# Robotic pool cleaner

**Who and why**
- A consumer brand sells pool care through dealers and has its products made under contract. Its customers are home owners who now vacuum by hand.

**The product**
- A corded, tracked robot that scrubs a pool's floor and walls and filters the water it takes in.

**Goals**
- Pools up to 15 x 7 m and 4 m deep. The supply stands 3 m back from the middle of a long side.
- The whole floor cleaned in a 2-hour cycle, and the walls climbed.
- Travel at 12 m/min or more.
- At least 14 m³/h filtered, and room for 2 litres of debris.
- The owner empties it without tools and without turning it over.
- One person lifts it out: 9.5 kg at most, dry. The water runs out by itself.

**Constraints**
- Robot with everything fixed to it, but without its cable: within 460 x 460 x 320 mm, for the brand's carton and a garage shelf.
- Runs from the brand's poolside supply: 29 V DC, 180 W, with timer and stop button.
- IP68, in chlorinated or salted water and strong sun.
- Owners haul it up by the cable: it must take 200 N.
- Dealers change worn brushes and tracks with one screwdriver.
- 100,000 a year.

**Maker**
- A plastics moulder with its own assembly line.
- It cannot reshape a soft moulding once that has left its tool.
- Motors, shaft seals, cable and connectors must be bought in.

---

## What the pool asks

- Reach: 3 + √(7.5² + 7² + 4²) = 14 m, so an 18 m cable is enough.
- Pressure: 4 m is 0.4 bar. I size the dry parts for 0.5 bar.
- Lifting: 8.6 kg, plus water that is still draining. I allow 200 N at the handle.
- Wall: the robot must be nearly weightless in water, and something must press it on.

## Motors, filters and brushes in one row

The motor unit stands in the middle, a filter on each side of it, and a brush at each end. The 94 mm brushes lie 318 mm apart and clear the tub by about 3 mm, which makes the robot 412 mm long.

| Choice | Taken | Weighed | Why it loses |
|---|---|---|---|
| Drive | One gear motor on one track; the brushes turn the other track | Two gear motors, which could steer | In a row across the body, two 86 mm gear motors, a 58 mm pump and a 66 mm board need 296 mm; the frame has 282 mm between its walls. It also adds a second sealed shaft |
| Filters | Two cartridges | One of double width, on one side | It pushes 2.3 kg of motors, and the jet, about 50 mm toward one brush |
| Tracks | Without cords, held by their own stretch | Corded, with tensioners | Cords hardly stretch, so each side needs a sprung roller that works in grit |

## Pressing it onto a wall

An axial impeller throws the filtered water straight up, so the jet presses the robot down. The blades rise 56 mm per turn. At 2,800 rpm, through the 2,440 mm² round the hub, that is 23 m³/h without slip. I expect about 16 m³/h, still to be tested. That flow leaves at 1.8 m/s and pushes with 4.4 kg/s x 1.8 m/s = 8 N.

With suction I estimate 12.7 N. A foam float under the spine and a sealed, hollow handle bring the weight in water to about 0.8 kg, or 0.5 kg while the cable floats pull. The wall must then give a friction of 4.9 / 12.7 = 0.39. Near the waterline the floats stop pulling: 7.8 / 12.7 = 0.61. If tiles give less, it needs more foam. PVA foam rings on the brushes supply the grip. Two more floats on the gear motor's side trim the robot level.

## Two brushes and two tracks from one shaft

The gear motor gives 3 N m at 60 rpm. A 16-tooth pulley drives 20-tooth brush caps: 48 rpm, and π x 0.094 x 48 = 14.2 m/min. The brushes get 3.75 N m together. Climbing takes 8 N x 0.047 m = 0.4 N m; the rest is for scrubbing, seals and cable drag. The rings slip on the pool before the motor stalls. A jammed brush can stall it, so the board holds its current to 3 A.

The TPU tracks are stretched 1.4%: 0.014 x about 50 MPa x 63 mm² = about 45 N when new; what the TPU keeps must be measured. Two rollers keep 140° of wrap on each pulley. A hood about 1 mm over the lugs stops the 2.5 mm teeth from jumping.

At rest, two strands load each brush journal with 90 N, or 90 / (20 x 8) = 0.6 MPa on its bush. At the motor's 3 N m one strand pulls 112 N, and the bush can see 1.4 MPa. The bushes are separate wear parts in open notches, where the track's pull seats them. Each pulley turns in a ring of the frame and, at its outer end, on a sealed stainless 6802 bearing.

## Keeping the water out

One box holds both motors and the board. Its tallest wall spans 117.5 mm. As a simple strip 3.5 mm thick, at 0.05 MPa, it sees 0.05 x 117.5² / 8 / 2.04 = 42 MPa, against about 130 MPa at break for dry PBT-GF30; weld lines, creep and water must still be allowed for. Each shaft passes two greased lip seals. Near 3,000 rpm this type is usually limited to about 0.2 bar, but 4 m brings 0.4: the pump needs pressure-rated seals.

The pump motor draws 24 V x 4.2 A = 101 W and delivers 79 W, so 22 W must leave as heat. Through a 3.5 mm plastic roof of the motor's own area that would take nearly 100 K. A brass seal housing passes through the roof instead, and drops about 1 K. The gear motor's 15 W lack such a path; its temperature must be worked out.

## Filters that lift straight out

Water enters two 21 x 127 mm slots, lifts a rubber flap and leaves each cartridge through two mesh panels. The inside is about 36 x 264 x 145 mm, or 1.3 litres after ribs and lips. Rails differ at the two ends, so a cartridge goes home one way round only. Each lid has two hooks that let go at about 40 N. Rubber discs under the floor are sucked shut in work and sag open when the robot is lifted.

## Pieces, materials and processes

At 100,000 a year nearly everything is moulded. Deep faces get 0.6° of draft, and long shut-offs lean 3.5°.

| Pieces | Material | Process and what it asks |
|---|---|---|
| Frame, bottom plate | ABS | Injection moulded; slides form the frame's side walls |
| Side panels, end covers, lids, top frame, grille, handle halves | ASA, for the sun | Injection moulded; covers 2.6 mm thick; handle hot-plate welded |
| Motor box, box lid, cable clamps | PBT-GF30 | Injection moulded |
| Impeller | PP-GF30 | Injection moulded; blades do not overlap |
| Pulleys, rollers, end caps, hub flanges, cartridge clips | Acetal | Injection moulded |
| Axle bushes | PA6 | Injection moulded |
| Cartridges, filter panels, cable floats | PP | Injection moulded; panels over stretched mesh |
| Tracks | TPU | Moulded endless |
| Brush mats, corner caps and fins, strain relief | TPE | Injection moulded; mats curled, between four slides |
| Drain discs, inlet flaps | EPDM | Compression moulded |
| Brush tubes | PVC | Sawn, bored, milled |
| Filter mesh | Fabric | Die cut |
| Climbing rings, trim floats | Foam | Sawn |
| Top float | Rigid foam | Moulded |
| Seal housing | Brass CW617N | Hot-stamped, turned, drilled, nickel plated |
| Hinge rods | Stainless 316 | Sawn, tumbled, passivated |
| Control board | FR4 | Etched, placed, varnished |

Bought: both motors with their shafts, seals, bearings, screws, connector, cable, swivel and drying sachet.

## Cable and leads

The 18 m cable has two 1.5 mm² cores: 0.42 Ω there and back. At 5 A it loses 2.1 V, which leaves 26.9 V for the 24 V motors. A swivel takes out twist, and floats keep the cable off the robot. Two toothed jaws on a tower of the motor box take the pull; the soft strain relief only eases the bend. The plug passes the 30.6 mm hole in the spine, so a finished lead can be exchanged. Inside, three unlike plugs prevent wrong connections.

## Assembly and service

1. Fit socket, gear motor, pump, seals and board in the box; close it, test it in a chamber with air at 0.5 bar round it, and add the impeller.
2. Lower the unit into the frame, screw it down and press on the top float.
3. Slide in the brushes with their bushes; add pulleys, tracks and rollers.
4. Add the bottom plate, trim floats, end covers, side panels and handle.
5. Add top frame, grille and cable, then cartridges and lids.

For a new track, the dealer slackens two handle screws through the latch slots, prises the panel's sill off its barbs and pulls the panel off. A worn brush comes out whole, once both panels and tracks are off: its closed foam rings keep the slit mat from coming off in place.

## Check against the brief

| Target | Verdict |
|---|---|
| Reach | Met: 18 m for 14 m |
| Whole floor in 2 h | To be tested. 14.2 x 0.304 x 120 = 518 m² is five times the floor, but both sides run at one speed; only the one-sided corner fins and the cable change its heading. If they leave gaps, fins or reversing times must change |
| Walls | To be tested; slippery tiles are the weak spot |
| 12 m/min | Met: 14.2 |
| 14 m³/h | To be tested; 16 expected |
| 2 litres | Met: about 2.6 |
| Emptying without tools | Met. The front lid meets the handle at 42° and clears its cartridge by only about 11 mm |
| 9.5 kg | Not shown: 8.6 is an estimate, only 9% under; the pieces' weights must be summed |
| Draining | To be tested |
| Envelope | Met: 412 x 413 x 286 mm, over fins and strain relief |
| 180 W | Met in normal work: 101 + 34 = 135 W, and 11 W lost in the cable. Missed when a half-jammed brush takes the drive to 3 A at 24 V: 173 + 18 = 191 W, so the board must throttle the pump then |
| IP68 at 4 m | To be tested, with pressure-rated pump seals |
| Chlorine, salt, sun | To be tested by ageing. Salt water leaches zinc from CW617N under damaged nickel, so CW602N must replace it |
| 200 N on the cable | To be tested; cable and swivel must first be specified for this pull |
| One screwdriver | Met: four like cross-head screws free both panels |
| 100,000 a year | Met with one cavity for single pieces: one each 144 s in 4,000 hours. End caps, one each 36 s, need more cavities |

The brush mat is the main tooling risk. Since it cannot be curled afterwards, it is moulded curled, and its long fins strip at up to 34° to a slide's pull. First shots must show whether they tear.

design.py (build123d, millimetres) builds the pieces and their assembly, and ends with product, the parts list, where each made piece names the folder of its shop programs. Its other words: bodies: what moves as one, the first standing still; joins: how the copies of a body hold; joints: a tree, each at 0 in the pose drawn; after: joints that move first; holds_by: the pair that keeps a setting, or hand, or load; stops: copies that meet at the end of a range; couples: gears, screws, belts and cables; rolls: how it runs on the floor; cables: drawn only; order: each copy with the way it comes from, and how far; show: about six seconds of the product at work; comes_out: pulls right out; along: threaded on before the wire is fixed; in_place: wound, tied or threaded where it sits; limbs: a latch, tab or flap that bends as part of its piece; yearly: how many are made in a year; spec: the ratings, loads, sizes and flows of such a product; drives: what moves each axis. Part 1 of 3:

FILE: design.py
"""Tracked pool cleaner with two brushes and two top-loading filter cartridges. It stands on its brushes, as it works: x is the travel, y runs along the brushes."""
import functools
import math

from build123d import *


DRAFT = 0.6  # degrees, on the deep moulded faces along a pull
LEAN = math.tan(math.radians(DRAFT))
SHUT_OFF = 3.5  # degrees, on edges where one half of a mould slides onto the other
SHUT_LEAN = math.tan(math.radians(SHUT_OFF))
CORNER_R, COVER_R, ROOT_R, SEAT_R = 1.5, 1.2, 0.8, 0.5  # inside corners: of walls from 3 thick, of thinner walls, at ribs and bosses, and under a mating edge
X, Y, Z = Vector(1, 0, 0), Vector(0, 1, 0), Vector(0, 0, 1)
SIDES = (1, -1)

# Thread-forming screws: shank, pilot hole, clearance hole, boss
SCREW, PILOT, CLEAR, BOSS = 4.2, 3.4, 4.6, 9.5
RIM_SCREW, RIM_PILOT, RIM_CLEAR, RIM_BOSS = 3.5, 2.8, 3.9, 7.6
SMALL_SCREW, SMALL_PILOT, SMALL_CLEAR, SMALL_BOSS = 2.9, 2.3, 3.2, 6.6

# Skin: rows of height, half length, half width and fullness (2 an ellipse, 15 nearly square)
SKIN = [(4, 197, 201, 15), (45, 198, 201, 14), (68, 195, 201, 11), (84, 190, 201, 8.5), (94, 183, 200.5, 7), (101, 173, 200, 6.2), (109, 164.5, 198.5, 5.4), (120, 159.5, 195, 4.7), (133, 158, 188, 4.3),
        (147, 157, 181, 4.2), (163, 155, 176, 4.2), (180, 150, 170, 4.1), (197, 140, 159, 3.9), (212, 124, 141, 3.7), (224, 103, 118, 3.4), (233, 76, 87, 3), (238, 48, 54, 2.5), (240, 16, 18, 2)]
WALL, GAP = 2.6, 0.4  # of the covers, and the seams between them
SEAM = [(100, 146), (145, 148), (163, 155), (172, 162.5), (230, 162.5)]  # y, z of the side panel's upper edge
SEAM_Y, SEAM_Z = SEAM[0][0], SEAM[-1][1]
FENDER_Z, ARCH_Y = 93, 188  # lip over the brush, and the wheel arch's edge, which stands clear of the turning hub flange
SCOOP_Y, SCOOP_R, SCOOP_TILT = 188, 1200, 15  # hollow in the side panel's lower half
PANEL_Z = 18.5
PANEL_EDGE = [(117, PANEL_Z), (127, 28), (184, 28), (204, 44)]  # x, z of its lower edge
SILL_Y, SILL_X = 171, 116  # flange under the frame's ledge
SILL_SLOT_X, SILL_SLOT_Y, SILL_SLOT_L, SILL_SLOT_W = 36, 176, 16, 4

# Lids
SPINE_X, SPINE_BULGE, LEDGE_X = 31, 42, 39
LID_EDGE = [(SPINE_X, 150, 206), (33.5, 155.5, 200), (44, 157.5, 197), (77, 156, 194), (114, 146, 186), (138, 124, 178), (149, 106, 168), (152.5, 100.4, 156), (154.5, 99.5, 141)]
LID_Z, LID_GAP = 145.5, 0.7  # its lower edge, and the seam round it
LID_APEX_Z = 90  # the lid's edge faces all point to this height under the spine's edge
WELL_Y, LEDGE_END = 139, 129  # opening for a cartridge; the ledges beside it run out under the lid's edge, and shut the suction room there
HINGE_X, HINGE_Z, ROD_D, KNUCKLE_D, KNUCKLE_W = 153, 140, 5, 10, 4.5
HINGE_Y, HINGE_CLIP_W = SEAM_Y - GAP, 12
THROAT, THROAT_TURN, LID_FITTED = 4.55, 35, 32  # the clips open outward and down: a lid goes on half open, and comes off unbroken if it is forced past its stop
HINGE_CLIP_Y = HINGE_Y - KNUCKLE_W - GAP - HINGE_CLIP_W
LATCH_X, LATCH_W, LATCH_Y, LATCH_T, LATCH_Z, BARB = 35, 9, 152.5, 2.8, 181, 1  # two hooks hold 4.5 N m: more than the water that lies on a lid as the robot is lifted out
LATCH_ROOT, LATCH_BEND, LATCH_SLOT = 197, 4.8, (33, 56.6, 145.5, 153)  # x0, x1, y0, y1
DISH_AT, DISH_TILT, DISH_W, DISH_L, DISH_DEEP = (45, 157.4, 189.8), 37, 23, 28, 7  # the finger dish under each latch, placed by the centre of its floor's round end
LID_OPEN, LID_TO_HANDLE = 101, 41.9  # degrees; at either stop a lid is past its balance, and stays open
COVER_Z, COVER_SCREW, COVER_SEAT = 135, (139, 70), 112
TOP_SCREW, TOP_SEAT = (63, 151), 183
SPINE_SCREW, SPINE_SEAT, SPINE_EAR = (-36.5, 52), 195, 232

# Handle: rows of x, y, height of its seam, half width, height above and depth below the seam
HANDLE = [(-61, 187.5, 172, 8, 14, 5.5), (-58.5, 187.5, 172, 10, 17.5, 7.3), (-52, 187.5, 172, 10.8, 20, 8), (-30, 186, 172, 9.5, 23, 7), (10, 185, 172, 8.5, 24, 6.5), (50, 187.5, 172, 11, 23, 8), (85, 188, 178, 11.5, 19, 9),
          (121, 183, 194, 11.5, 16, 11), (153, 165.5, 213, 10, 15, 11), (173.5, 126, 226, 9, 15, 12), (184, 65, 230, 9, 15, 12), (185, 0, 231, 9, 15, 12)]
HANDLE_WALL, HANDLE_Z = 2.8, HANDLE[0][2]
HANDLE_SCREW, HANDLE_SEAT, TAB_W, HANDLE_FLANGE = (49, 149.4), 160, 16, 3.5  # a driver reaches these screws through the latch slots
GRIP_SCREW = (184.8, 34, 230.8)
HANDLE_PINS, HANDLE_PIN_D = (HANDLE[4], HANDLE[7]), 3  # they line up the halves' arms for welding

# Brushes
AXLE_X, BRUSH_D, BRUSH_L = 159, 94, 304
AXLE_Z = BRUSH_D / 2
TUBE_D, TUBE_WALL, TUBE_L, KEY_W, KEY_L = 60, 2.5, 320, 6, 7
SEAT_D, SEAT_L = 56, 20  # the tube's ends are bored to the taper of the caps' spigots
SLEEVE_D, FINS, TABS, TAB_L, TAB_PITCH, TAB_SKEW = 65, 16, 18, 7, 12, 25
RING_Y, RING_W, RING_RIB = 112, 30, 1.5  # ribs on the sleeve bite into the foam rings
GRIP, MAT_SEAM = 0.1, 1.2  # the sleeve is a slit mat, drawn round its tube so tightly that its bore lies so much under it
LOCKS, LOCK_PITCH, LOCK_L, LOCK_BARB = 5, 62, 14, 0.7  # barbed tabs on both edges of the mat, in slots of the tube that also let its air out
LOCK_TIP = TUBE_D / 2 - TUBE_WALL - 3.8
FLOOD_R, FLOOD_D = 20.5, 6  # holes by which the tubes fill, or the robot would float
RIM_D, JOURNAL_D, JOURNAL_L, FLANGE_T = 72, 20, 10.5, 2
BUSH_D, BUSH_Y, BUSH_L, BUSH_FLANGE = 25, 186.9, 8, 3.4  # the wear part round each journal

# Tracks
TRACK_Y, TRACK_W, BELT_T, PITCH = 163, 21, 3, 10.5
LUG, TOOTH = (8.5, 5.5, 6), (5.2, 3, 2.5)  # root, tip, height
WHEEL_TEETH, PULLEY_TEETH = 20, 16
WHEEL_R, PULLEY_R = (n * PITCH / math.tau for n in (WHEEL_TEETH, PULLEY_TEETH))
WHEEL_Y, WHEEL_W = TRACK_Y - 0.5, TRACK_W + 1
PULLEY_Z, ROLLER_X, ROLLER_Z, ROLLER_D, POST_D, POST_END = 91, 57, 98, 42, 18.2, 194  # the rollers keep 140 degrees of wrap, 6 teeth
WHEEL_STRETCH, ROLLER_STRETCH = 0.8, 2.2  # the track, TPU of 95 Shore A, is drawn slack, so far inside wheels and rollers, which stretch it by 1.4% to 45 N
GUARD_GAP, GUARD_ARC, GUARD_Y = 1, 110, 183  # a hood over each pulley leaves the lugs less room than the teeth need to jump
PULLEY_HUB_D = 29  # on the drive side the motor box's nose is centred in the same bore of the frame
BEARING_BORE, BEARING_D, BEARING_W, BEARING_SUNK = 15, 24, 5, 1.5  # 6802, stainless, with rubber seals on both sides, behind a bead in the pulley
PLAY, SLIP, PRESS = 0.4, 0.15, 0.08  # on the diameter of wet plain bearings, and of the ball bearings' spigots and seats

# Frame and bottom
PLATE_X, PLATE_Y, PLATE_Z, PLATE_T = 116, 168, 19, 2.5
FRAME_Z, FRAME_T, FRAME_TOP, FRAME_Y, FRAME_IN = PLATE_Z + PLATE_T, 3, 150, 145, 141
LIP_X, LIP_Z, SHUT = 151, COVER_SEAT - GAP, 0.2  # the tub's lip, and the gap at which the covers shut the suction room
TUB = [(107.5, FRAME_Z), (108, 62), (128, 90), (LIP_X - 0.05, 100), (LIP_X, 103), (LIP_X - 0.1, COVER_SEAT), (146.5, 120), (142.7, 128), (138.7, 138), (134.9, FRAME_TOP)]
TUB_ROOM = [(104.4, 10), (105.05, 63), (126, 92.5), (LIP_X - FRAME_T, 102), (LIP_X - FRAME_T + 0.1, LIP_Z), (170, LIP_Z), (170, 200)]
LEDGE_Y, FORK_Y, FORK_TOP, FLOOR_X, FLOOR_HOLE = 184, 187.1, 66, 54, 10
FORK = [(105, FRAME_Z), (122, FRAME_Z), (138, 29), (164, 29), (167, 32), (167, 63), (164, FORK_TOP), (105, FORK_TOP)]
FORK_OUT, BRACE_X = FORK_Y + FRAME_T, (60, 102)  # between these x the ledges and the pockets' roofs widen to the forks' outer faces, and take the tracks' pull edgewise
POCKET_X, POCKET_Z, POCKET_ROOF = 19, 58, 3.8  # for the trim floats
BEAM_Z, BRIDGE_W, BRIDGES = 37, 12, (-128, -32, 128)  # flanges along the floor's edges, and bridges over each well, under which the bottom plate is screwed
WELL_MID, INLET_W, INLET_Y, INLET_TOP = 78, 21, (-8, 119), 42
INLET_LIP, INLET_LIP_H = 1, 1.8  # it enters the cartridge's floor
DISC_Y, DISC_D, DISC_T, DRAIN_D, STEM_D = -82, 65, 1.6, 48, 5
HOOK_W, HOOK_Y, HOOK_T, HOOK_Z, WINDOW_Y = 23, 163, 2, 39, 154
NOTCH_X, NOTCH_W, NOTCH_Y = 67, 20, 164  # in the plate's edges and the ledges over them: they drain the float pockets

# Cartridges
CART_W, CART_L, CART_H, CART_WALL = 36, 269, 150, 2.4
TONGUE_T, TONGUE_H, CART_GRIP = 3, 4, 18
END_RIBS, END_PAD = (64, 71, 78), (88, 122)  # heights on the end faces
FUNNEL_W, FUNNEL_H, FUNNEL_T = 32, 28, 2  # ribs on each end face, which catch the frame's rail and lead it into their groove
RAIL_T, RAIL_Z, RAIL_POINT, RAILS = 2.2, 100, 8, {1: (-3.2, 3.2), -1: (0,)}  # two rails at the inlet's end and one at the other: a cartridge goes in one way round only
FILTER_T, BORDER, MESH_T = 3, 8, 0.3
TOES, TOE_W, FILTER_LIP, FILTER_LIP_T, FILTER_TILT = (-120, -72, -24, 24, 72, 120), 8, 6, 1.8, 2.8
CLIP_Y, CLIP_L, CLIP_W, CLIP_T, CLIP_RISE, EAR_W, PRONG_W = 78, 52, 20, 2, 8, 13, 8
FLAP_T, FLAP_W, FLAP_STUD_X, FLAP_STUDS, FLAP_OPEN = 1.5, 27, -15, (5, 55.5, 106), 50

# Motor unit
BOX_X, BOX_Y, BOX_Z, BOX_TOP, BOX_WALL, BOX_R = 38, (-105, 123), 44, 165, 3.5, 6  # the room's sizes under the roof
ROOF_Z = BOX_TOP - BOX_WALL
STEP_Y, LOW_TOP = -32, 105  # over the board the roof steps down, to give plug and cable their room
LOW_ROOF = LOW_TOP - BOX_WALL
BOX_RIM, BOX_RIM_T, BOX_SCREW_OFF = 16, 4, 11
RIM_SCREWS = [(s * (BOX_X + BOX_SCREW_OFF), y) for s in SIDES for y in (-103, -60, -15, 30, 75, 120)] + [(s * 22, y) for s in SIDES for y in (BOX_Y[0] - BOX_SCREW_OFF, BOX_Y[1] + BOX_SCREW_OFF)]
SEATS = [(s * (BOX_X + BOX_SCREW_OFF), y) for s in SIDES for y in (-92, 86)]
CORD, GROOVE_OFF, GROOVE_W, GROOVE_H = 3, 4.6, 3.8, 2.3
SEAL_D, SEAL_W, SEALS, SPIGOT_D = 22, 7, 2, 18  # DIN 3760 lip seals, two in a row on each shaft, and the motors' centring spigots
HOUSING_D, HOUSING_T, HOUSING_FOOT, HOUSING_BOSS, HOUSING_RING = 60, 4, 34, 28, (52, 2)  # the pump's seal housing, and bore and cord of the O-ring under it
BONDED = (4.9, 8.6, 1)  # bonded seal M4
GEAR_SQUARE, GEAR_L, GEAR_CAN, GEAR_CAN_L, GEAR_OFFSET, GEAR_HOLES = 60, 38, 56, 48, 10, 49.5
DRIVE_D, DRIVE_FLATS, DRIVE_L, DRIVE_FLAT_L = 12, 9, 36, 15
PUMP_X, PUMP_D, PUMP_L, PUMP_HOLES, PUMP_SHAFT, PUMP_FLAT, PUMP_SHAFT_L = -4, 58, 98, 44, 8, 7, 39
IMPELLER_D, HUB_D, HUB_H, HUB_BORE, BLADES, BLADE_ARC = 58, 16, 20, 17, 3, 96
BOARD_W, BOARD_L, BOARD_T, BOARD_Y, BOARD_Z, BOARD_HOLES = 68, 66, 1.6, -69, 78, (58, 56)
SOCKET_Y, SOCKET_HOLE, SOCKET_Z = -74, 21, LOW_TOP + 3  # panel hole of an SP21 connector
CLAMP_Z, CLAMP_W, CLAMP_L, CLAMP_H, CLAMP_FLOOR, CLAMP_SCREW = 217, 20, 39, 18, 8, 12.5  # the cable's anchor, on a tower of the box
CLAMP_BITE, CLAMP_TEETH, TOWER_X = 1, (-5, 0, 5), 32
TOP_FLOAT, TOP_FLOAT_Y, FENCE_H = (56, 84), 80, 12  # foot of the foam on the roof, over the gear motor
FOAM_W, FOAM_Y, FOAM_SUNK, FOAM_NOTCH, FOAM_DRAFT, FOAM_R = 90, (35, 140), 7, 8, 1, 3  # its body over the fence, which ends so far under the skin and from the spine's screw

# Outlet, cable and corners
GRILLE_D, GRILLE_OPEN, GRILLE_Z, DUCT_D, DUCT_L, SPOKES = 70, 57, 235.8, 66, 53, 14
GRILLE_GAP = 0.6  # round its flange: room for what is left of the gate, however the grille is turned
FINGER_W, FINGER_L, FINGER_SLIT, FINGER_BEAD = 12, 24, 1.2, 1  # the grille's two snap fingers; their slits also let the air out of the dome
PRY_W, PRY_L, PRY_DEEP = 7, 3, 1.2  # notch in the spine, by which a screwdriver lifts the grille out
CABLE_D, RELIEF_Y, RELIEF_Z, RELIEF_D, RELIEF_H, RELIEF_RIBS = 11, -56, 239.5, 36, 46, 6
RELIEF_HOLE, RELIEF_GRIP = 30.6, 7  # the plug passes this hole, so the finished lead goes in and comes out whole
CORES_D, GLAND_D, NECK_D = 4.6, CABLE_D - 0.3, CABLE_D - 0.6  # the cable's two cores, its sheath in a gland, and where a float or the relief squeezes it
FLOAT_D, FLOAT_L, FLOAT_WALL = 66, 100, 2.2
FLOATS = [((0, -152, 308), 196), ((0, -250, 268), 208)]  # centre, and the cable's heading in degrees from +y toward +z
SWIVEL_AT, SWIVEL_D, SWIVEL_L = (70, -352, 222), 28, 100
NOSE, CAP_R, CAP_T, CAP_STUDS = (186, 48), 19, 2.2, [(181, 41), (181, 55)]
BLADES_AT = [(189, 196), (179, 180)]  # x of each fin's root and tip
FIN_Y, FIN_ROOT, FIN_TIP, FIN_LEAN = (190, 211), (36, 64), (20, 46), 0.25


# ---------------------------------------------------------------- plain solids

def block(x0, x1, y0, y1, z0, z1):
    return Solid.make_box(abs(x1 - x0), abs(y1 - y0), abs(z1 - z0), Plane((min(x0, x1), min(y0, y1), min(z0, z1))))


def rod(at, way, d, length):
    return Solid.make_cylinder(d / 2, length, Plane(at, z_dir=way))


def peg(at, way, d, length, draft=DRAFT):
    """A boss or core pin, d across at its root."""
    return Solid.make_cone(d / 2, d / 2 - length * math.tan(math.radians(draft)), length, Plane(at, z_dir=way))


def rib(x0, x1, y0, y1, z0, z1, way, draft=DRAFT):
    """A block that narrows along way."""
    whole = block(x0, x1, y0, y1, z0, z1)
    root = min(whole.faces(), key=lambda f: f.center().dot(way))
    across = root.edges()[0].tangent_at(0)
    plane, size = Plane(root.center(), across, way), whole.bounding_box().size
    face = plane * Face.make_rect(abs(size.dot(across)), abs(size.dot(plane.y_dir)))
    return Solid.extrude_taper(face, way * abs(size.dot(way)), draft)


def along_x(corners, x0, x1):
    return Solid.extrude(Face(Wire.make_polygon([(x0, y, z) for y, z in corners])), X * (x1 - x0))


def along_y(corners, y0, y1):
    return Solid.extrude(Face(Wire.make_polygon([(x, y0, z) for x, z in corners])), Y * (y1 - y0))


def both_ways(half):
    """An outline from its half on the plus side."""
    return [*half, *((-a, b) for a, b in reversed(half))]


def turned(shape):
    return shape.rotate(Axis.Z, 180)


def lathe(corners):
    """The solid of revolution of an outline in r, z."""
    return Solid.revolve(Face(Wire.make_polygon([(r, 0, z) for r, z in corners])), 360, Axis.Z)


def corners(part, shortest=0.0, way=1):
    """The edges of the sharp inside corners, from this length on; with way -1 those of a room, which leave such corners where it is cut away."""
    beside, found = {}, []
    for face in part.faces():
        for edge in face.edges():
            beside.setdefault(edge, []).append(face)
    for edge, faces in beside.items():
        if len(faces) == 2 and edge.length >= shortest:
            a, b = (face.normal_at(edge @ 0.5) for face in faces)
            if a.get_angle(b) > 50 and way * a.cross(b).dot(edge % 0.5) < 0:
                found.append(edge)
    return ShapeList(found)


def within(edges, x=(0, math.inf), y=(0, math.inf), z=(0, math.inf)):
    """The edges whose middles lie between these distances from the three planes, on either side."""
    return ShapeList(e for e in edges if all(low <= abs(v) <= high for v, (low, high) in zip(e @ 0.5, (x, y, z))))


def rounded(sketch, spots, radius):
    """Rounds the corners of a section that lie at these places."""
    fillet([sketch.vertices().sort_by_distance(spot)[0] for spot in spots], radius)


def smooth(rows, places):
    """Rows at these fractions of the way, on curves that pass through the given ones and never overshoot."""
    steps = [math.dist(a[:3], b[:3]) for a, b in zip(rows, rows[1:])]
    rates = [[(v - u) / h for u, v in zip(a, b)] for a, b, h in zip(rows, rows[1:], steps)]
    slopes = [rates[0], *([2 * p * q / (p + q) if p * q > 0 else 0 for p, q in zip(a, b)] for a, b in zip(rates, rates[1:])), rates[-1]]
    out = []
    for place in places:
        s, k = place * sum(steps), 0
        while k < len(steps) - 1 and s > steps[k]:
            s, k = s - steps[k], k + 1
        t, h = s / steps[k], steps[k]
        out.append([(1 + 2 * t) * (1 - t) ** 2 * a + t * (1 - t) ** 2 * h * p + t * t * (3 - 2 * t) * b + t * t * (t - 1) * h * q for a, b, p, q in zip(rows[k], rows[k + 1], slopes[k], slopes[k + 1])])
    return out


# ---------------------------------------------------------------- skin and covers

def on_skin(row, turn):
    z, a, b, n = row
    turn += 0.12 * math.sin(4 * turn)  # closer points in the corners
    r = (abs(math.cos(turn)) ** n + abs(math.sin(turn)) ** n) ** (-1 / n)
    return Vector(a * r * math.cos(turn), b * r * math.sin(turn), z)


@functools.cache
def skin(depth=0.0, low=0.0, high=1.0):
    """The body's smooth solid, depth under its outer face, between two fractions of the way up."""
    fine, rings, last = smooth(SKIN, [k / 240 for k in range(241)]), [], 240
    levels = range(round(low * 30) * 8, round(high * 30) * 8 + 1, 8)
    for k in levels:
        ring = []
        for turn in (i * math.tau / 48 for i in range(48)):
            along = on_skin(fine[k], turn + 0.01) - on_skin(fine[k], turn - 0.01)
            up = on_skin(fine[min(k + 3, last)], turn) - on_skin(fine[max(k - 3, 0)], turn)
            ring.append(on_skin(fine[k], turn) - along.cross(up).normalized() * depth)
        if k in (levels[0], levels[-1]):
            level = sum(p.Z for p in ring) / len(ring) - depth * (k == levels[0])
            ring = [Vector(p.X, p.Y, level) for p in ring]
        rings.append(Wire([Edge.make_spline(ring, periodic=True, parameters=list(range(49)))]))
    return Solid.make_loft(rings)


def dome(depth=0.0):
    return skin(depth, low=0.37)


def hull(depth=0.0):
    return skin(depth, high=0.6)


def scoop(depth=0.0):
    way = Vector(0, math.sin(math.radians(SCOOP_TILT)), math.cos(math.radians(SCOOP_TILT)))
    centre = Vector(0, SCOOP_Y, PANEL_Z) + way.cross(X) * SCOOP_R
    return Solid.make_cylinder(SCOOP_R + depth, 260, Plane(centre - way * 60, x_dir=way.cross(X), z_dir=way))


def lid_outline(grow=0.0):
    """The pyramid that cuts a lid from the dome, grown by so much all round."""
    apex, edge = Vector(SPINE_X - grow, 0, LID_APEX_Z), [Vector(p) for p in LID_EDGE]
    outward = [(edge[min(k + 1, len(edge) - 1)] - edge[max(k - 1, 0)]).cross(apex - p).normalized() for k, p in enumerate(edge)]
    edge = [p + n * grow for p, n in zip(edge, outward)]
    edge[0], edge[-1] = Vector(apex.X, edge[0].Y, edge[0].Z), edge[-1] - Z * grow
    facing, rings = (X + Z).normalized(), []
    for far in (30, 260):
        left = [apex + (p - apex) * (far / (p - apex).dot(facing)) for p in edge]
        right = [Vector(p.X, -p.Y, p.Z) for p in reversed(left)]
        rings.append(Wire([Edge.make_spline(left), Edge.make_line(left[-1], right[0]), Edge.make_spline(right), Edge.make_line(right[-1], left[0])]))
    return Solid.make_loft(rings, ruled=True) - rod((0, 0, 0), Z, 2 * (SPINE_BULGE - grow), 600)


def tab_slots():
    """Open toward the frame: with its two screws slackened and its sill prised off the barbs, a side panel pulls off and the track lies free."""
    x, y = HANDLE_SCREW
    return [rod((s * x, y, HANDLE_SEAT - 1), Z, CLEAR, 6).fuse(block(s * x - CLEAR / 2, s * x + CLEAR / 2, FRAME_Y - 1, y, HANDLE_SEAT - 1, HANDLE_SEAT + 5)).clean() for s in SIDES]


def post_d(y):
    """A roller's post narrows from the frame's wall outward."""
    return POST_D - 2 * (y - FRAME_Y + 1) * LEAN


@functools.cache
def side_panel_forms():
    """Outer body, inner room and extent of the side panel at +y."""
    with BuildPart() as extent:
        add(along_x([*SEAM, (SEAM[-1][0], 0), (SEAM_Y, 0)], -230, 230))
        add(block(-60, 60, FRAME_Y, SEAM[-1][0], 0, SEAM_Z))
        add(along_y(both_ways([*PANEL_EDGE, (240, PANEL_EDGE[-1][1]), (240, -1)]), 0, 240), mode=Mode.SUBTRACT)
        for s in SIDES:  # wheel arches
            add(along_x([(0, 0), (ARCH_Y, 0), (ARCH_Y, FENDER_Z - (ARCH_Y - SEAM_Y) * LEAN), (0, FENDER_Z + SEAM_Y * LEAN)], s * (SILL_X + 2), s * 240), mode=Mode.SUBTRACT)
    half = block(-230, 230, SEAM_Y - 10, 230, 8, SEAM_Z + 5)
    with BuildPart() as outer:
        add(hull() & half)
        add(scoop(), mode=Mode.SUBTRACT)
        with Locations([(s * x, 0, z) for s in SIDES for x, z in CAP_STUDS]):
            add(rod((0, ARCH_Y, 0), Y, STEM_D, 20), mode=Mode.SUBTRACT)
    wheel_end, reach = WHEEL_Y + WHEEL_W + 0.5, 204
    shoulder = wheel_end - BEARING_SUNK
    with BuildPart() as inside:
        add(rib(-SILL_X, SILL_X, SILL_Y, reach, PANEL_Z - 0.05, FRAME_Z - 0.05, -Y))
        with Locations([(s * SILL_SLOT_X, SILL_SLOT_Y + SILL_SLOT_W / 2, PANEL_Z) for s in SIDES]):
            Box(SILL_SLOT_L, SILL_SLOT_W, 10, mode=Mode.SUBTRACT)
        with Locations([(s * HANDLE_SCREW[0], 0, 0) for s in SIDES]):  # tabs under the handle's screws
            add(rib(-TAB_W / 2, TAB_W / 2, FRAME_Y + 0.5, SEAM[-2][0] + 8, HANDLE_SEAT - 0.28, SEAM_Z + 1, -Y))
        add(tab_slots(), mode=Mode.SUBTRACT)
        add([rib(s * (LIP_X + SHUT), s * 175, SEAM_Y - 1, 156, LIP_Z - 1.6, LIP_Z + 1.6, -Y) for s in SIDES])  # they shut the corners beside the tub's lip
        with Locations((0, 0, PULLEY_Z)):  # spigot of the pulley's bearing
            add(peg((0, reach, 0), -Y, BEARING_BORE + 2.4, reach - shoulder))
            add(rod((0, shoulder, 0), -Y, BEARING_BORE - SLIP, BEARING_W - 0.5))
            add(Solid.make_cone((BEARING_BORE - SLIP) / 2, BEARING_BORE / 2 - 0.6, 0.5, Plane((0, shoulder - BEARING_W + 0.5, 0), z_dir=-Y)))
            add(peg((0, shoulder - BEARING_W, 0), Y, BEARING_BORE - 3.8, 30), mode=Mode.SUBTRACT)
        with Locations([(s * ROLLER_X, 0, ROLLER_Z) for s in SIDES]):  # sockets of the roller posts
            add(peg((0, reach, 0), -Y, POST_D + 4.6, reach - wheel_end))
            add(peg((0, wheel_end, 0), Y, post_d(wheel_end) + SLIP, 20), mode=Mode.SUBTRACT)
            add(peg((0, wheel_end, 0), Y, post_d(wheel_end) + SLIP + 1, 0.6, 45), mode=Mode.SUBTRACT)
        with Locations([(s * AXLE_X, 0, AXLE_Z) for s in SIDES]):  # collars that keep the axle bushes in their notches
            add(peg((0, reach, 0), -Y, BUSH_D + 5.4, reach - FORK_Y - FRAME_T - 0.4))
            add(peg((0, FORK_Y, 0), Y, BUSH_D + 1, 20), mode=Mode.SUBTRACT)
    with BuildPart() as room:
        add(hull(WALL) & block(-230, 230, SEAM_Y - 15, 230, 6, SEAM_Z + 8))
        add(scoop(WALL), mode=Mode.SUBTRACT)
        add(inside.part, mode=Mode.SUBTRACT)
        roots = within(corners(room.part, 30, -1), y=(SEAM_Y, math.inf), z=(PANEL_Z + 1, SEAM_Z))
        roots -= within(roots, y=(shoulder - 0.1, shoulder + 0.1))  # a bearing lies against this shoulder
        fillet([e for e in roots if e.is_closed], SEAT_R)  # small radii, or the outer face would sink over bosses and ribs
        fillet([e for e in roots if not e.is_closed], ROOT_R)
    return outer.part, room.part, extent.part


def cover(outer, room, extent):
    with BuildPart() as shell:
        add(outer)
        add(extent, mode=Mode.INTERSECT)
        add(room, mode=Mode.SUBTRACT)
    return shell.part


def make_side_panel():
    return cover(*side_panel_forms())


@functools.cache
def end_cover_forms():
    """Outer body, inner room and extent of the end cover at +x."""
    back, x, y = HINGE_X - KNUCKLE_D / 2 - 0.5, *COVER_SCREW
    with BuildPart() as outer:
        add(hull() & block(x - 15, 220, -SEAM_Y - 5, SEAM_Y + 5, FENDER_Z - 5, HINGE_Z + 6))
        add(along_y([(back, COVER_Z + 0.15), (back + 14, COVER_Z), (back + 14, HINGE_Z + 7), (back, HINGE_Z + 7)], -SEAM_Y - 6, SEAM_Y + 6), mode=Mode.SUBTRACT)
        for s in SIDES:
            with BuildSketch(Plane.XZ.offset(s * (HINGE_Y - KNUCKLE_W / 2))):
                with Locations((HINGE_X, HINGE_Z)):
                    Circle(KNUCKLE_D / 2)
                    Rectangle(KNUCKLE_D / 2 + 1, KNUCKLE_D, align=(Align.MAX, Align.CENTER))
            extrude(amount=KNUCKLE_W / 2, both=True)
        add(rod((HINGE_X, -SEAM_Y, HINGE_Z), Y, ROD_D + 0.3, 2 * SEAM_Y), mode=Mode.SUBTRACT)
        add(rib(back - 1, HINGE_X + 1.3, GAP - HINGE_CLIP_Y, HINGE_CLIP_Y - GAP, HINGE_Z + 3.1, LID_Z - SHUT, X))  # shuts the hinge's gap against the pump's suction
        fillet(corners(outer.part, SEAM_Y).filter_by_position(Axis.Z, COVER_Z, HINGE_Z + 4), COVER_R)
    with BuildPart() as room:
        add(hull(WALL) & block(x - 20, 220, -SEAM_Y - 8, SEAM_Y + 8, FENDER_Z - 8, HINGE_Z + 9))
        add(along_y([(back - 2, COVER_Z - WALL), (170, COVER_Z - WALL - 0.3), (170, 160), (back - 2, 160)], -120, 120), mode=Mode.SUBTRACT)
        with BuildPart(mode=Mode.SUBTRACT):  # screw flange
            add(rib(x - 7, 166, -HINGE_Y - 1, HINGE_Y + 1, COVER_SEAT - 0.3, COVER_SEAT + WALL + 0.3, -X))
            with Locations([(x, s * y, COVER_SEAT) for s in SIDES]):
                Cylinder(CLEAR / 2, 10, mode=Mode.SUBTRACT)
        fillet(corners(room.part, SEAM_Y, -1).filter_by_position(Axis.Z, COVER_SEAT - 1, COVER_Z).filter_by_position(Axis.X, back, 170), COVER_R)
    return outer.part, room.part, block(x - 10, 230, -HINGE_Y, HINGE_Y, FENDER_Z, HINGE_Z + 5.5)


def make_end_cover():
    return cover(*end_cover_forms())


def lid_fittings():
    """The hinge clips and latch hooks of the lid at +x, and the rib that holds its cartridge down."""
    flush = ROD_D / 2 - 0.05
    with BuildPart() as fittings:
        add(rib(WELL_MID - 1, WELL_MID + 1, -15, 15, INLET_TOP + CART_H + CART_GRIP + 0.4, 231, -Z))
        for s in SIDES:
            with BuildSketch(Plane.XZ.offset(s * HINGE_CLIP_Y)):
                with Locations((HINGE_X, HINGE_Z)):
                    Circle(KNUCKLE_D / 2 - 1)
                    Polygon((-2, 2), (3.5, 0), (3.5, 5.3), (1.2, 5.3), (0.4, 14), (-0.6, 14), (-3.5, 5.3), align=None)
                    Circle(ROD_D / 2, mode=Mode.SUBTRACT)
                    Polygon((0, flush), (0, flush - THROAT), (2.2, flush - THROAT), (5, -3.6), (5, flush), rotation=-THROAT_TURN, align=None, mode=Mode.SUBTRACT)
            extrude(amount=s * HINGE_CLIP_W, taper=DRAFT)
            back, nose = LATCH_Y - LATCH_T, LATCH_SLOT[3] + BARB
            hook = [(back - 0.2, 204.2), (back, LATCH_Z - 4.6), (LATCH_Y, LATCH_Z - 4.6), (nose, LATCH_Z - 1.7), (nose, LATCH_Z + 0.3 - nose + LATCH_Y), (LATCH_Y, LATCH_Z + 0.3), (LATCH_Y, 201.6)]  # it lets go over a 45 degree ramp
            extrude(Face(Wire.make_polygon([(LATCH_X + LATCH_W, s * y, z) for y, z in hook])), LATCH_W, -X, taper=DRAFT)
    return fittings.part


@functools.cache
def lid_forms():
    half = block(SPINE_X - 10, 200, -200, 200, HINGE_Z, 260)
    return dome() & half, dome(WALL) & block(SPINE_X - 15, 200, -200, 200, HINGE_Z - 3, 260), lid_outline() & block(0, 400, -600, 600, LID_Z, 600)


def make_lid():
    with BuildPart() as lid:
        add(cover(*lid_forms()))
        add(lid_fittings())
    return lid.part


def make_hinge_rod():
    with BuildPart() as bar:
        Cylinder(ROD_D / 2, 2 * HINGE_Y)
    return bar.part


def latch_slots():
    """Three sides of each lean for the steel that shuts there; the fourth is the catch."""
    x0, x1, y0, y1 = LATCH_SLOT
    return [rib(s * x0, s * x1, t * y0, t * (y1 + 5), LATCH_Z - 1, 207, -Z, SHUT_OFF) & rib(0, s * (x1 + 5), 0, t * (y1 + 0.25), LATCH_Z - 1, 215, -Z) for s in SIDES for t in SIDES]


def finger_dishes(wall=0.0):
    """The hollows by which a finger gets under a lid's edge; with a wall, their backs."""
    (x, y, z), tilt = DISH_AT, math.radians(DISH_TILT)
    side = [(DISH_W / 2 + wall, 0), (DISH_W / 2 + 0.75 * wall - 1.9, DISH_DEEP + wall)]
    with BuildPart(mode=Mode.PRIVATE) as dish:
        with BuildSketch(Plane.XZ):
            Polygon((0, 0), *side, (0, side[1][1]), align=None)
        revolve(axis=-Axis.Z, revolution_arc=180)
        add(along_y(both_ways(side), 0, DISH_L))
    return [Location(Plane((s * x, t * y, z), X * t, (0, -t * math.cos(tilt), -math.sin(tilt))).offset(-DISH_DEEP)) * dish.part for s in SIDES for t in SIDES]


@functools.cache
def top_frame_forms():
    """Outer body, inner room and extent of the blue frame with its spine."""
    sunk, screws = WALL + 0.2, [(s * TOP_SCREW[0], t * TOP_SCREW[1]) for s in SIDES for t in SIDES]
    with BuildPart() as ledge:  # what the lid lies on
        add(block(0, LEDGE_END, -200, 200, HINGE_Z, 260))
        with BuildSketch():
            with Locations((LEDGE_X, 0)):
                Rectangle(100, 2 * WELL_Y, align=(Align.MIN, Align.CENTER))
            Circle(SPINE_BULGE + 6, mode=Mode.SUBTRACT)
        extrude(amount=300, mode=Mode.SUBTRACT)
        add(dome(sunk), mode=Mode.INTERSECT)
    recess = lid_outline(LID_GAP) - ledge.part
    under = (lid_outline(LID_GAP + WALL) & block(0, LEDGE_END, -200, 200, HINGE_Z + 5, 260)) - dome(sunk + WALL)
    under -= rib(LEDGE_END - 11, LIP_X, -WELL_Y - 1.5, WELL_Y + 1.5, HANDLE_Z, 260, Z, SHUT_OFF)  # the ledges' ends keep out of the opening, and lean for the steel that shuts beside them
    x0, x1, y0, y1 = LATCH_SLOT
    with BuildPart() as outer:
        add(dome())
        add([recess, turned(recess) - rod((*SPINE_SCREW, 0), Z, BOSS + 6, SPINE_EAR)], mode=Mode.SUBTRACT)
        add(peg((0, RELIEF_Y, RELIEF_Z - 6), Z, RELIEF_D + 4, 6, 5))
        with BuildPart(mode=Mode.SUBTRACT):
            add(peg((0, RELIEF_Y, RELIEF_Z - RELIEF_GRIP - 1), Z, RELIEF_HOLE, 20, -DRAFT))
            add(rod((PUMP_X, 0, GRILLE_Z), Z, GRILLE_D + 2 * GRILLE_GAP, 10))
            add(rod((PUMP_X, 0, GRILLE_Z - 10), Z, DUCT_D, 11))
            add(rib(PUMP_X - PRY_W / 2, PUMP_X + PRY_W / 2, DUCT_D / 2 - 1, GRILLE_D / 2 + PRY_L, GRILLE_Z - PRY_DEEP, GRILLE_Z + 10, -Z))
            with Locations(screws):
                add(peg((0, 0, 215), -Z, BOSS + 0.3, 215 - TOP_SEAT - 3))
                add(rod((0, 0, TOP_SEAT - 1), Z, CLEAR, 5))
            with Locations(SPINE_SCREW):
                add(peg((0, 0, 240), -Z, BOSS + 0.3, 240 - SPINE_SEAT - 3))
                add(rod((0, 0, SPINE_SEAT - 1), Z, CLEAR, 5))
            add(latch_slots())
        add(finger_dishes(), mode=Mode.SUBTRACT)
    with BuildPart() as inside:
        add(rod((PUMP_X, 0, GRILLE_Z - 3), Z, GRILLE_D + 5, 10))
        add(block(PUMP_X - PRY_W / 2 - WALL, PUMP_X + PRY_W / 2 + WALL, DUCT_D / 2, GRILLE_D / 2 + PRY_L + WALL, GRILLE_Z - 3, GRILLE_Z + 7))
        add(peg((0, RELIEF_Y, RELIEF_Z - RELIEF_GRIP), Z, RELIEF_D + 3, 10, -DRAFT))
        for x, y in screws:  # bosses, each tied to its skirt
            add([peg((x, y, 215), -Z, BOSS + 4.6, 215 - TOP_SEAT), rib(x - 5, x + 5, math.copysign(FRAME_IN + 2, y), y, TOP_SEAT, 215, -Z)])
        add(peg((*SPINE_SCREW, 240), -Z, BOSS + 4.6, 240 - SPINE_SEAT))
        add(finger_dishes(WALL))
        for t in SIDES:  # skirts down to the frame's walls, and catches of the latches
            add(rib(-LIP_X, LIP_X, t * (FRAME_IN + 0.6), t * (FRAME_IN + 3.6), FRAME_TOP + SHUT, 220, -Z))
            add([rib(s * (x0 - 0.5), s * (x1 + 1.8), t * (y1 - 1), t * (y1 + 2.2), LATCH_Z, 205, -Z) for s in SIDES])
    with BuildPart() as room:
        add(dome(WALL))
        add([under, turned(under)], mode=Mode.SUBTRACT)
        add(inside.part, mode=Mode.SUBTRACT)
        fillet(within(corners(room.part, 35, -1), x=(SPINE_X - 4, LEDGE_X), y=(SPINE_BULGE + 8, WELL_Y)), ROOT_R)  # steps under the spine
        fillet(within(corners(room.part, 35, -1), y=(FRAME_IN, FRAME_Y), z=(HANDLE_Z, math.inf)), ROOT_R)  # roots of the skirts
    with BuildPart() as extent:
        add(along_x(both_ways([*((y, z + GAP) for y, z in SEAM), (SEAM[-1][0], 300)]), -230, 230))
        half = HANDLE_SCREW[0] + TAB_W / 2 + 1 + (HANDLE_Z - HINGE_Z) * SHUT_LEAN
        for t in SIDES:  # notches for the handle's flanges, their ends leaning with the mould's parting
            add(rib(-half, half, t * (FRAME_Y + 3), t * 240, HINGE_Z, HANDLE_Z + GAP, Z, SHUT_OFF), mode=Mode.SUBTRACT)
    return outer.part, room.part, extent.part


def make_top_frame():
    return cover(*top_frame_forms())


DUCT_R = DUCT_D / 2 - 0.2


def duct_bore():
    return peg((0, 0, 0), -Z, 2 * (DUCT_R - WALL), DUCT_L, -DRAFT)


def make_grille():
    r, tip = DUCT_R, 0.8 + FINGER_SLIT
    with BuildPart() as beads:  # they let go over a 45 degree ramp, at about 20 N each
        add(lathe([(r - 1, -2.7), (r, -2.7), (r + FINGER_BEAD, -2.7 - FINGER_BEAD), (r + FINGER_BEAD, -3.2 - FINGER_BEAD), (r - 0.1, -7.5), (r - 1, -7.5)]))
        Box(FINGER_W, 2 * DUCT_D, 20, mode=Mode.INTERSECT)
    with BuildPart() as grille:
        with BuildSketch(Plane.XZ):
            Polygon((GRILLE_OPEN / 2, 0), (GRILLE_D / 2, 0), (GRILLE_D / 2, 2.4), (GRILLE_D / 2 - 0.6, 3), (GRILLE_OPEN / 2, 3), align=None)
        revolve(axis=Axis.Z)
        add(peg((0, 0, 0), -Z, 2 * r, DUCT_L) - duct_bore())
        with BuildSketch(Plane.XZ):
            with Locations((0, -FINGER_L)):
                Rectangle(FINGER_W + 2 * FINGER_SLIT, FINGER_L - tip + FINGER_SLIT, align=(Align.CENTER, Align.MIN))
                Rectangle(FINGER_W, FINGER_L - tip, align=(Align.CENTER, Align.MIN), mode=Mode.SUBTRACT)
        extrude(amount=DUCT_D, both=True, mode=Mode.SUBTRACT)
        add(beads.part)
        with BuildSketch():
            Circle(GRILLE_OPEN / 3 + 0.8)
            Circle(GRILLE_OPEN / 3 - 0.8, mode=Mode.SUBTRACT)
            Circle(6)
            with PolarLocations(GRILLE_OPEN / 4 + 1, SPOKES):
                Rectangle(GRILLE_OPEN / 2, 1.5)
        extrude(amount=3)
    return grille.part


def handle_stations(wall=0.0):
    """Centre, inward direction and sizes of each section, from one end of the handle to the other."""
    rows = HANDLE + [(x, -y, *rest) for x, y, *rest in HANDLE[-2::-1]]
    ends = [wall / 760, 0.003 + wall / 900, 0.008 + wall / 1500, 0.017, 0.03]
    places = [*ends, *(0.05 + 0.9 * k / 36 for k in range(37)), *(1 - e for e in reversed(ends))]
    for place, (x, y, z, *sizes) in zip(places, smooth(rows, places)):
        a, b = smooth(rows, [max(place - 0.004, 0), min(place + 0.004, 1)])
        yield Vector(x, y, z), Vector(b[1] - a[1], a[0] - b[0], 0).normalized(), *sizes


@functools.cache
def handle_body(side, wall=0.0):
    """The upper (1) or lower (-1) half of the handle; with a wall, the room in it, which runs 1 past the seam."""
    sections = []
    for centre, out, half, above, below in handle_stations(wall):
        past = 1.0 if wall else 0.0
        half, high, points = half - wall, (above if side > 0 else below) - wall + past, []
        up = Z * side + X * max(-centre.X - 40, 0) / 300  # the end faces lean
        for t in (k * math.pi / 10 for k in range(11)):
            r = (abs(math.cos(t)) ** 3 + math.sin(t) ** 3) ** (-1 / 3)
            rise = high * r * math.sin(t)
            points.append(centre + out * (half - 0.04 * rise) * r * math.cos(t) + up * (rise - past))
        ways = [(up * k - out * 0.05).normalized() * (points[1] - points[0]).length for k in SIDES]
        sections.append(Wire([Edge.make_spline(points, ways, parameters=list(range(11)), scale=False), Edge.make_line(points[-1], points[0])]))
    return Solid.make_loft(sections)


GRIP_SCREWS = [(GRIP_SCREW[0], s * GRIP_SCREW[1], GRIP_SCREW[2]) for s in SIDES]
PINS = [(x, s * y, z, below) for x, y, z, half, above, below in HANDLE_PINS for s in SIDES]


def handle_top_forms():
    """The halves are hot-plate welded along their seam and on the ends of the screws' bosses, so the handle is a sealed float."""
    with BuildPart() as outer:
        add(handle_body(1))
        with Locations(GRIP_SCREWS):
            add([peg((0, 0, 20), -Z, SMALL_BOSS, 16), rod((0, 0, 1), Z, SMALL_CLEAR, 4)], mode=Mode.SUBTRACT)
    with BuildPart() as room:
        add(handle_body(1, HANDLE_WALL))
        with Locations(GRIP_SCREWS):
            add(peg((0, 0, 20), -Z, SMALL_BOSS + 3.2, 18.5), mode=Mode.SUBTRACT)
        with Locations([pin[:3] for pin in PINS]):
            add(peg((0, 0, 24), -Z, SMALL_BOSS + 0.4, 22.5) - peg((0, 0, 1.5), Z, HANDLE_PIN_D + SLIP, 9), mode=Mode.SUBTRACT)
    return outer.part, room.part


def make_handle_top():
    outer, room = handle_top_forms()
    with BuildPart() as top:
        add(outer)
        add(room, mode=Mode.SUBTRACT)
    return top.part


def handle_flanges():
    """They reach in under the top frame, to the frame's bosses."""
    (x, y), wall, low = HANDLE_SCREW, HANDLE[0][1] - 8.6, SEAM_Z + 0.6
    with BuildPart() as flanges:
        for t in SIDES:
            add(block(-x - TAB_W / 2, x + TAB_W / 2, t * (y - 5), t * wall, HANDLE_Z - HANDLE_FLANGE - 0.05, HANDLE_Z - 0.05))
            side = along_x([(t * y, low), (t * (wall - 5), low), (t * (wall + 3.5), low + 2), (t * (wall - 0.2), HANDLE_Z - 2.5), (t * y, HANDLE_Z - 2.5)], -100, 100)
            add([side & rib(s * x + k * 1.2, s * x + k * 4.2, t * (y + 1), t * (wall + 5), low - 1, HANDLE_Z - 2, -Z) for s in SIDES for k in SIDES])
        with Locations([(s * x, t * y, HANDLE_Z - 1) for s in SIDES for t in SIDES]):
            add(peg((0, 0, 0), -Z, BOSS, HANDLE_Z - 1 - SEAM_Z))
            add(peg((0, 0, 1), -Z, CLEAR + 0.2, 12), mode=Mode.SUBTRACT)
    return flanges.part


def handle_bosses():
    with BuildPart() as bosses:
        with Locations(GRIP_SCREWS):
            add(peg((0, 0, -10), Z, SMALL_BOSS + 0.2, 11.5))
            add(peg((0, 0, 1.5), -Z, SMALL_PILOT + 0.1, 9), mode=Mode.SUBTRACT)
        for x, y, z, below in PINS:
            foot = below - 1.8
            add([peg((x, y, z - foot), Z, HANDLE_PIN_D + 2 * (foot + 1.5) * LEAN, foot + 5), peg((x, y, z + 5), Z, HANDLE_PIN_D - 7 * LEAN, 1, 30)])
    return bosses.part


def make_handle_bottom():
    with BuildPart() as bottom:
        add(handle_body(-1))
        add(handle_body(-1, HANDLE_WALL), mode=Mode.SUBTRACT)
        add([handle_flanges(), handle_bosses()])
    return bottom.part


@functools.cache
def corner_cap(hand, fins):
    """The rubber cap on a nose of the side panel at +y; hand 1 lies toward +x."""
    patch = rod((NOSE[0], ARCH_Y + 1, NOSE[1]), Y, 2 * CAP_R, 30)
    with BuildPart() as cap:
        add(hull(-CAP_T) & patch)
        for root, tip in BLADES_AT if fins else []:
            ends = [(FIN_Y[0], root, 2, FIN_ROOT), (FIN_Y[1], tip, 0.5, FIN_TIP)]
            add(Solid.make_loft([Wire.make_polygon([(x + s * t - FIN_LEAN * (z - low), y, z) for s, z in ((-1, low), (1, low), (1, high), (-1, high))]) for y, x, t, (low, high) in ends], ruled=True))
        add(hull(-0.1) & block(150, 220, 170, 220, 10, 80), mode=Mode.SUBTRACT)
        for x, z in CAP_STUDS:
            add(Location((x, 197.5, z), (90, 0, 0)) * lathe([(0, 0), (STEM_D / 2, 0), (STEM_D / 2, 5.2), (STEM_D / 2 + 0.7, 5.2), (STEM_D / 2 + 0.7, 5.8), (1.5, 8.5), (0, 8.5)]))
    return cap.part if hand > 0 else mirror(cap.part, Plane.YZ)


def make_corner_cap_front():
    return corner_cap(-1, False)


def make_corner_cap_rear():
    return corner_cap(1, False)


def make_corner_fin_front():
    """Fins stand on the +y side only."""
    return corner_cap(1, True)


def make_corner_fin_rear():
    return corner_cap(-1, True)


# ---------------------------------------------------------------- frame and bottom

def tub_room():
    return along_y(both_ways(TUB_ROOM), -150, 150) & along_x(both_ways([(FRAME_IN - (FRAME_Z - 5) * LEAN, 5), (FRAME_IN + (210 - FRAME_Z) * LEAN, 210)]), -200, 200)


def fork_face(z):
    """y of a fork's inner face, which leans out toward the floor."""
    return FORK_Y + (FORK_TOP - z) * LEAN


def fork_top(y):
    return FORK_TOP + (FORK_OUT - y) * LEAN


def ledge_top(y):
    return FRAME_Z + FRAME_T - (y - FRAME_Y) * LEAN


def drain_notches():
    return [block(s * NOTCH_X - NOTCH_W / 2, s * NOTCH_X + NOTCH_W / 2, NOTCH_Y, SILL_Y, PLATE_Z, FRAME_Z + FRAME_T) for s in SIDES]


def rail():
    """A cartridge's rail on the wall at +y, pointed both ways."""
    front, top = CART_L / 2 + 0.4, RAIL_Z + RAIL_POINT
    with BuildPart(mode=Mode.PRIVATE) as guide:
        add(along_y(both_ways([(RAIL_T / 2 + (RAIL_Z - FRAME_Z) * LEAN, FRAME_Z), (RAIL_T / 2, RAIL_Z), (0.3, top)]), front, FRAME_Y - 1))
        add(along_x([(front, FRAME_Z), (FRAME_Y, FRAME_Z), (FRAME_Y, top), (FRAME_IN, top), (front + (RAIL_Z - 4 - FRAME_Z) * LEAN, RAIL_Z - 4)], -RAIL_T, RAIL_T), mode=Mode.INTERSECT)
    return guide.part


def track_guard():
    inner = PULLEY_R + WHEEL_STRETCH + BELT_T / 2 + LUG[2] + GUARD_GAP - 0.3
    with BuildPart(mode=Mode.PRIVATE) as guard:
        with BuildSketch(Plane((0, FRAME_Y - 1, PULLEY_Z), X, Y)):
            Circle(inner + FRAME_T + 0.2)
            Circle(inner, mode=Mode.SUBTRACT)
            Polygon((0, 0), *(polar(math.radians(k * GUARD_ARC / 2 - 90)) * 2 * inner for k in (-1, 0, 1)), align=None, mode=Mode.INTERSECT)
        extrude(amount=GUARD_Y - FRAME_Y + 1, taper=DRAFT)
    return guard.part

def bridge(y):
    return rib(FLOOR_X - 2, FORK[0][0] + 1, y - BRIDGE_W / 2, y + BRIDGE_W / 2, FRAME_Z, BEAM_Z, Z, SHUT_OFF)


def under_bridge(y):
    return rib(FLOOR_X + 0.1, TUB_ROOM[0][0], y - BRIDGE_W / 2 - 1, y + BRIDGE_W / 2 + 1, FRAME_Z, BEAM_Z - FRAME_T, Z)


RING_BORE = PULLEY_HUB_D + PLAY + 0.05  # at the track's edge; it narrows inward, to the size of the motor box's nose


def make_frame():
    """Only the forks' tips show."""
    wall, web, bosses = FRAME_Y - 1, FORK[0][0], ((TOP_SCREW, TOP_SEAT), (HANDLE_SCREW, HANDLE_SEAT))
    with BuildPart() as well:
        add(rib(FLOOR_X - FRAME_T, FLOOR_X, -wall, wall, FRAME_Z + FRAME_T, BEAM_Z, Z))
        for y in BRIDGES:
            add(bridge(y) - under_bridge(y))
            add(rod((WELL_MID, y, FRAME_Z), Z, CLEAR, BEAM_Z), mode=Mode.SUBTRACT)
    with BuildPart() as side:
        add(along_x([(wall, FRAME_Z), (FORK_OUT, FRAME_Z), (FORK_OUT, ledge_top(FORK_OUT)), (wall, ledge_top(wall))], -web - 1, web + 1))
        add([rib(s * POCKET_X, s * (web + 1), wall, FORK_OUT, POCKET_Z, POCKET_Z + POCKET_ROOF, Y) for s in SIDES])
        with BuildSketch():  # room for the side panel's hollow
            Polygon(*both_ways([(BRACE_X[0], LEDGE_Y), (BRACE_X[1], FORK_OUT)]), align=None)
        extrude(amount=FORK_TOP, mode=Mode.SUBTRACT)
        add(block(-HOOK_W / 2 - 0.3, HOOK_W / 2 + 0.3, HOOK_Y - 2.5, HOOK_Y + HOOK_T + 2, FRAME_Z, FRAME_Z + FRAME_T), mode=Mode.SUBTRACT)
        add(drain_notches(), mode=Mode.SUBTRACT)
        add(rib(-HOOK_W / 2 - 2, HOOK_W / 2 + 2, wall, HOOK_Y - 0.3, HOOK_Z - 3, HOOK_Z + 0.15, Y))  # catch of the bottom plate
        add(rib(-TOP_SCREW[0] - 9, TOP_SCREW[0] + 9, wall, TOP_SCREW[1] + 7, FRAME_TOP - 3.2, FRAME_TOP + 0.2, Y))
        add(block(-100, 100, wall - 1, 170, FRAME_TOP, FRAME_TOP + 1), mode=Mode.SUBTRACT)
        add([peg((0, wall, PULLEY_Z), Y, PULLEY_HUB_D + 6.6, WHEEL_Y - 2.8 - wall), track_guard()])
        for s in SIDES:
            with BuildPart():  # fork with its notch, on a web
                add(along_y([(s * x, z) for x, z in FORK], FORK_Y - 1, FORK_OUT))
                with BuildSketch(Plane.XZ):
                    with Locations((s * (AXLE_X + 10), AXLE_Z)):
                        SlotCenterToCenter(20, BUSH_D + SLIP)
                extrude(amount=-200, mode=Mode.SUBTRACT)
                add(along_x([(0, 0), (fork_face(0), 0), (fork_face(70), 70), (0, 70)], -200, 200), mode=Mode.SUBTRACT)
                add(along_y([(s * x, z) for x, z in ((web - 1, FRAME_Z), *TUB[:2], (TUB[1][0] - 0.2, FORK_TOP + 4), (web - 1, FORK_TOP + 4))], wall, FORK_OUT)
                    - rib(-web, web, wall - 1, FORK_Y + 3, 0, 90, -Y) - along_x([(0, fork_top(0)), (200, fork_top(200)), (200, 90), (0, 90)], -200, 200))
            add(rib(s * POCKET_X, s * (POCKET_X + 2.8), wall, LEDGE_Y, FRAME_Z + 1, POCKET_Z + 2, Y))
            add(along_x([(SILL_SLOT_Y + 0.2, FRAME_Z), (SILL_SLOT_Y + 0.2, FRAME_Z - 1), (SILL_SLOT_Y + 1, FRAME_Z - 1), (SILL_SLOT_Y + SILL_SLOT_W - 0.2, FRAME_Z)],
                        s * SILL_SLOT_X - SILL_SLOT_L / 2 + 1, s * SILL_SLOT_X + SILL_SLOT_L / 2 - 1))  # barb for the side panel
            with Locations((s * ROLLER_X, 0, ROLLER_Z)):
                add([peg((0, wall, 0), Y, POST_D, POST_END - 1 - wall), peg((0, POST_END - 1, 0), Y, post_d(POST_END - 1), 1, 30)])
                add([rib(-w, w, wall, WHEEL_Y - 0.3, -h, h, Y) for w, h in ((1.2, POST_D / 2 + 3), (POST_D / 2 + 3, 1.2))])
                add(peg((0, POST_END, 0), -Y, POST_D - 5, POST_END - FRAME_Y), mode=Mode.SUBTRACT)
    with BuildPart() as fittings:
        for s in SIDES:
            for (x, y), seat in bosses:
                add(peg((s * x, y, FRAME_TOP), Z, BOSS, seat - FRAME_TOP))
            with Locations([(s * WELL_MID + x, 0, 0) for x in RAILS[s]]):
                add(rail())
    with BuildPart() as frame:
        add(along_y(both_ways(TUB), -FRAME_Y, FRAME_Y))
        add(tub_room(), mode=Mode.SUBTRACT)
        add(block(-FLOOR_X, FLOOR_X, -wall, wall, FRAME_Z, FRAME_Z + FRAME_T))
        add(rod((0, 0, FRAME_Z), Z, FLOOR_HOLE, FRAME_T), mode=Mode.SUBTRACT)
        add([side.part, turned(side.part)])
        add([well.part, turned(well.part)])
        for s in SIDES:
            add(peg((0, s * WHEEL_Y, PULLEY_Z), Y * -s, RING_BORE, WHEEL_Y - FRAME_IN + 1), mode=Mode.SUBTRACT)
        fillet(corners(frame.part, 20) + within(corners(frame.part, 8), x=(LIP_X - 4, LIP_X), z=(LIP_Z - 8, FRAME_TOP)), CORNER_R)  # where walls meet, up to the lip
        fillet(within(corners(frame.part), x=(ROLLER_X - POST_D, ROLLER_X + POST_D), y=(wall, WHEEL_Y - 1), z=(ROLLER_Z - POST_D, ROLLER_Z + POST_D)), COVER_R)  # the rollers' posts
        add([fittings.part, turned(fittings.part)])
        fillet(corners(frame.part, 20).filter_by_position(Axis.Z, FRAME_TOP - 1, FRAME_TOP + 1), ROOT_R)
        for (x, y), seat in bosses:
            add([peg((s * x, t * y, seat), -Z, PILOT + 0.1, seat - FRAME_TOP + 1.2) for s in SIDES for t in SIDES], mode=Mode.SUBTRACT)
        seat = BOX_Z - BOX_WALL
        with Locations(SEATS):
            add(peg((0, 0, FRAME_Z + 1), Z, BOSS, seat - FRAME_Z - 1))
            add(peg((0, 0, seat), -Z, PILOT + 0.1, 15), mode=Mode.SUBTRACT)
        for x, y in ((s * COVER_SCREW[0], t * COVER_SCREW[1]) for s in SIDES for t in SIDES):
            add(peg((x, y, COVER_SEAT - 20), Z, BOSS, 20) & tub_room())
            add(peg((x, y, COVER_SEAT), -Z, PILOT + 0.1, 13), mode=Mode.SUBTRACT)
        fillet(within(corners(frame.part, 25), x=(TUB[2][0], LIP_X)), ROOT_R)
    return frame.part


def hook_taper():
    """A hook narrows from its window's width, as the steel does that forms its barb."""
    return rib(-HOOK_W / 2, HOOK_W / 2, WINDOW_Y, PLATE_Y, FRAME_Z, HOOK_Z + 6, Z, SHUT_OFF)


def make_bottom_plate():
    y0, y1 = INLET_Y
    with BuildPart() as half:
        for wall, z0, z1 in ((2.5, FRAME_Z, INLET_TOP), (INLET_LIP, INLET_TOP, INLET_TOP + INLET_LIP_H)):
            add(rib(WELL_MID - INLET_W / 2 - wall, WELL_MID + INLET_W / 2 + wall, y0 - wall, y1 + wall, z0, z1, Z))
        add(rib(WELL_MID - 12, WELL_MID + 12, -y1 - 2, -y1, FRAME_Z, INLET_TOP, Z))
        add(rib(TUB_ROOM[0][0] - 1.8, TUB_ROOM[0][0] - 0.3, CORNER_R + 1 - FRAME_IN, FRAME_IN - CORNER_R - 1, FRAME_Z, FRAME_Z + 6, Z))
        with Locations([(WELL_MID, y, FRAME_Z) for y in BRIDGES]):
            high = BEAM_Z - FRAME_T - FRAME_Z
            add(peg((0, 0, 0), Z, BOSS, high))
            add(peg((0, 0, high), -Z, PILOT + 0.1, high), mode=Mode.SUBTRACT)
        nose = HOOK_Y - 0.3 - 0.8
        add(along_x([(HOOK_Y, FRAME_Z), (HOOK_Y + HOOK_T + 0.2, FRAME_Z), (HOOK_Y + HOOK_T, HOOK_Z + 5), (HOOK_Y + 0.8, HOOK_Z + 5), (nose, HOOK_Z + 1), (nose, HOOK_Z + 0.1), (HOOK_Y - 0.2, HOOK_Z + 0.1)], -HOOK_W / 2, HOOK_W / 2)
            & hook_taper())
    with BuildPart() as plate:
        with BuildSketch(Plane.XY.offset(PLATE_Z)):
            RectangleRounded(2 * PLATE_X, 2 * PLATE_Y, 2)
        extrude(amount=PLATE_T)
        add([half.part, turned(half.part)])
        fillet(within(corners(plate.part, 20), x=(TUB_ROOM[0][0] - 2, PLATE_X)), SEAT_R)  # the ribs that lie against the frame
        roots = corners(plate.part, 20).group_by(Axis.Z)[0]
        fillet(roots - within(roots, y=(HOOK_Y - 1, HOOK_Y + 1)), ROOT_R)  # all others but those at the hooks' windows
        add([notch for one in drain_notches() for notch in (one, turned(one))], mode=Mode.SUBTRACT)
        for s in SIDES:
            add(rib(s * (WELL_MID - INLET_W / 2), s * (WELL_MID + INLET_W / 2), s * y0, s * y1, PLATE_Z, INLET_TOP + INLET_LIP_H, Z), mode=Mode.SUBTRACT)
            add(block(-HOOK_W / 2, HOOK_W / 2, s * WINDOW_Y, s * HOOK_Y, PLATE_Z, FRAME_Z), mode=Mode.SUBTRACT)
            with BuildSketch(Plane.XY.offset(PLATE_Z)):
                with Locations((s * WELL_MID, s * DISC_Y)):
                    Circle(DRAIN_D / 2)
                    Circle(7, mode=Mode.SUBTRACT)
                    Rectangle(DRAIN_D, 4, 45, mode=Mode.SUBTRACT)
                    Rectangle(4, DRAIN_D, 45, mode=Mode.SUBTRACT)
                    Circle(STEM_D / 2)
            extrude(amount=PLATE_T, mode=Mode.SUBTRACT)
    return plate.part


def stud(d, grip):
    """Outline of a rubber stud with a bulb, from z = 0 up."""
    return [(d / 2, 0), (d / 2, grip), (d / 2 + 0.7, grip), (d / 2 + 0.7, grip + 0.6), (d / 4, grip + 3.5), (0, grip + 3.5)]
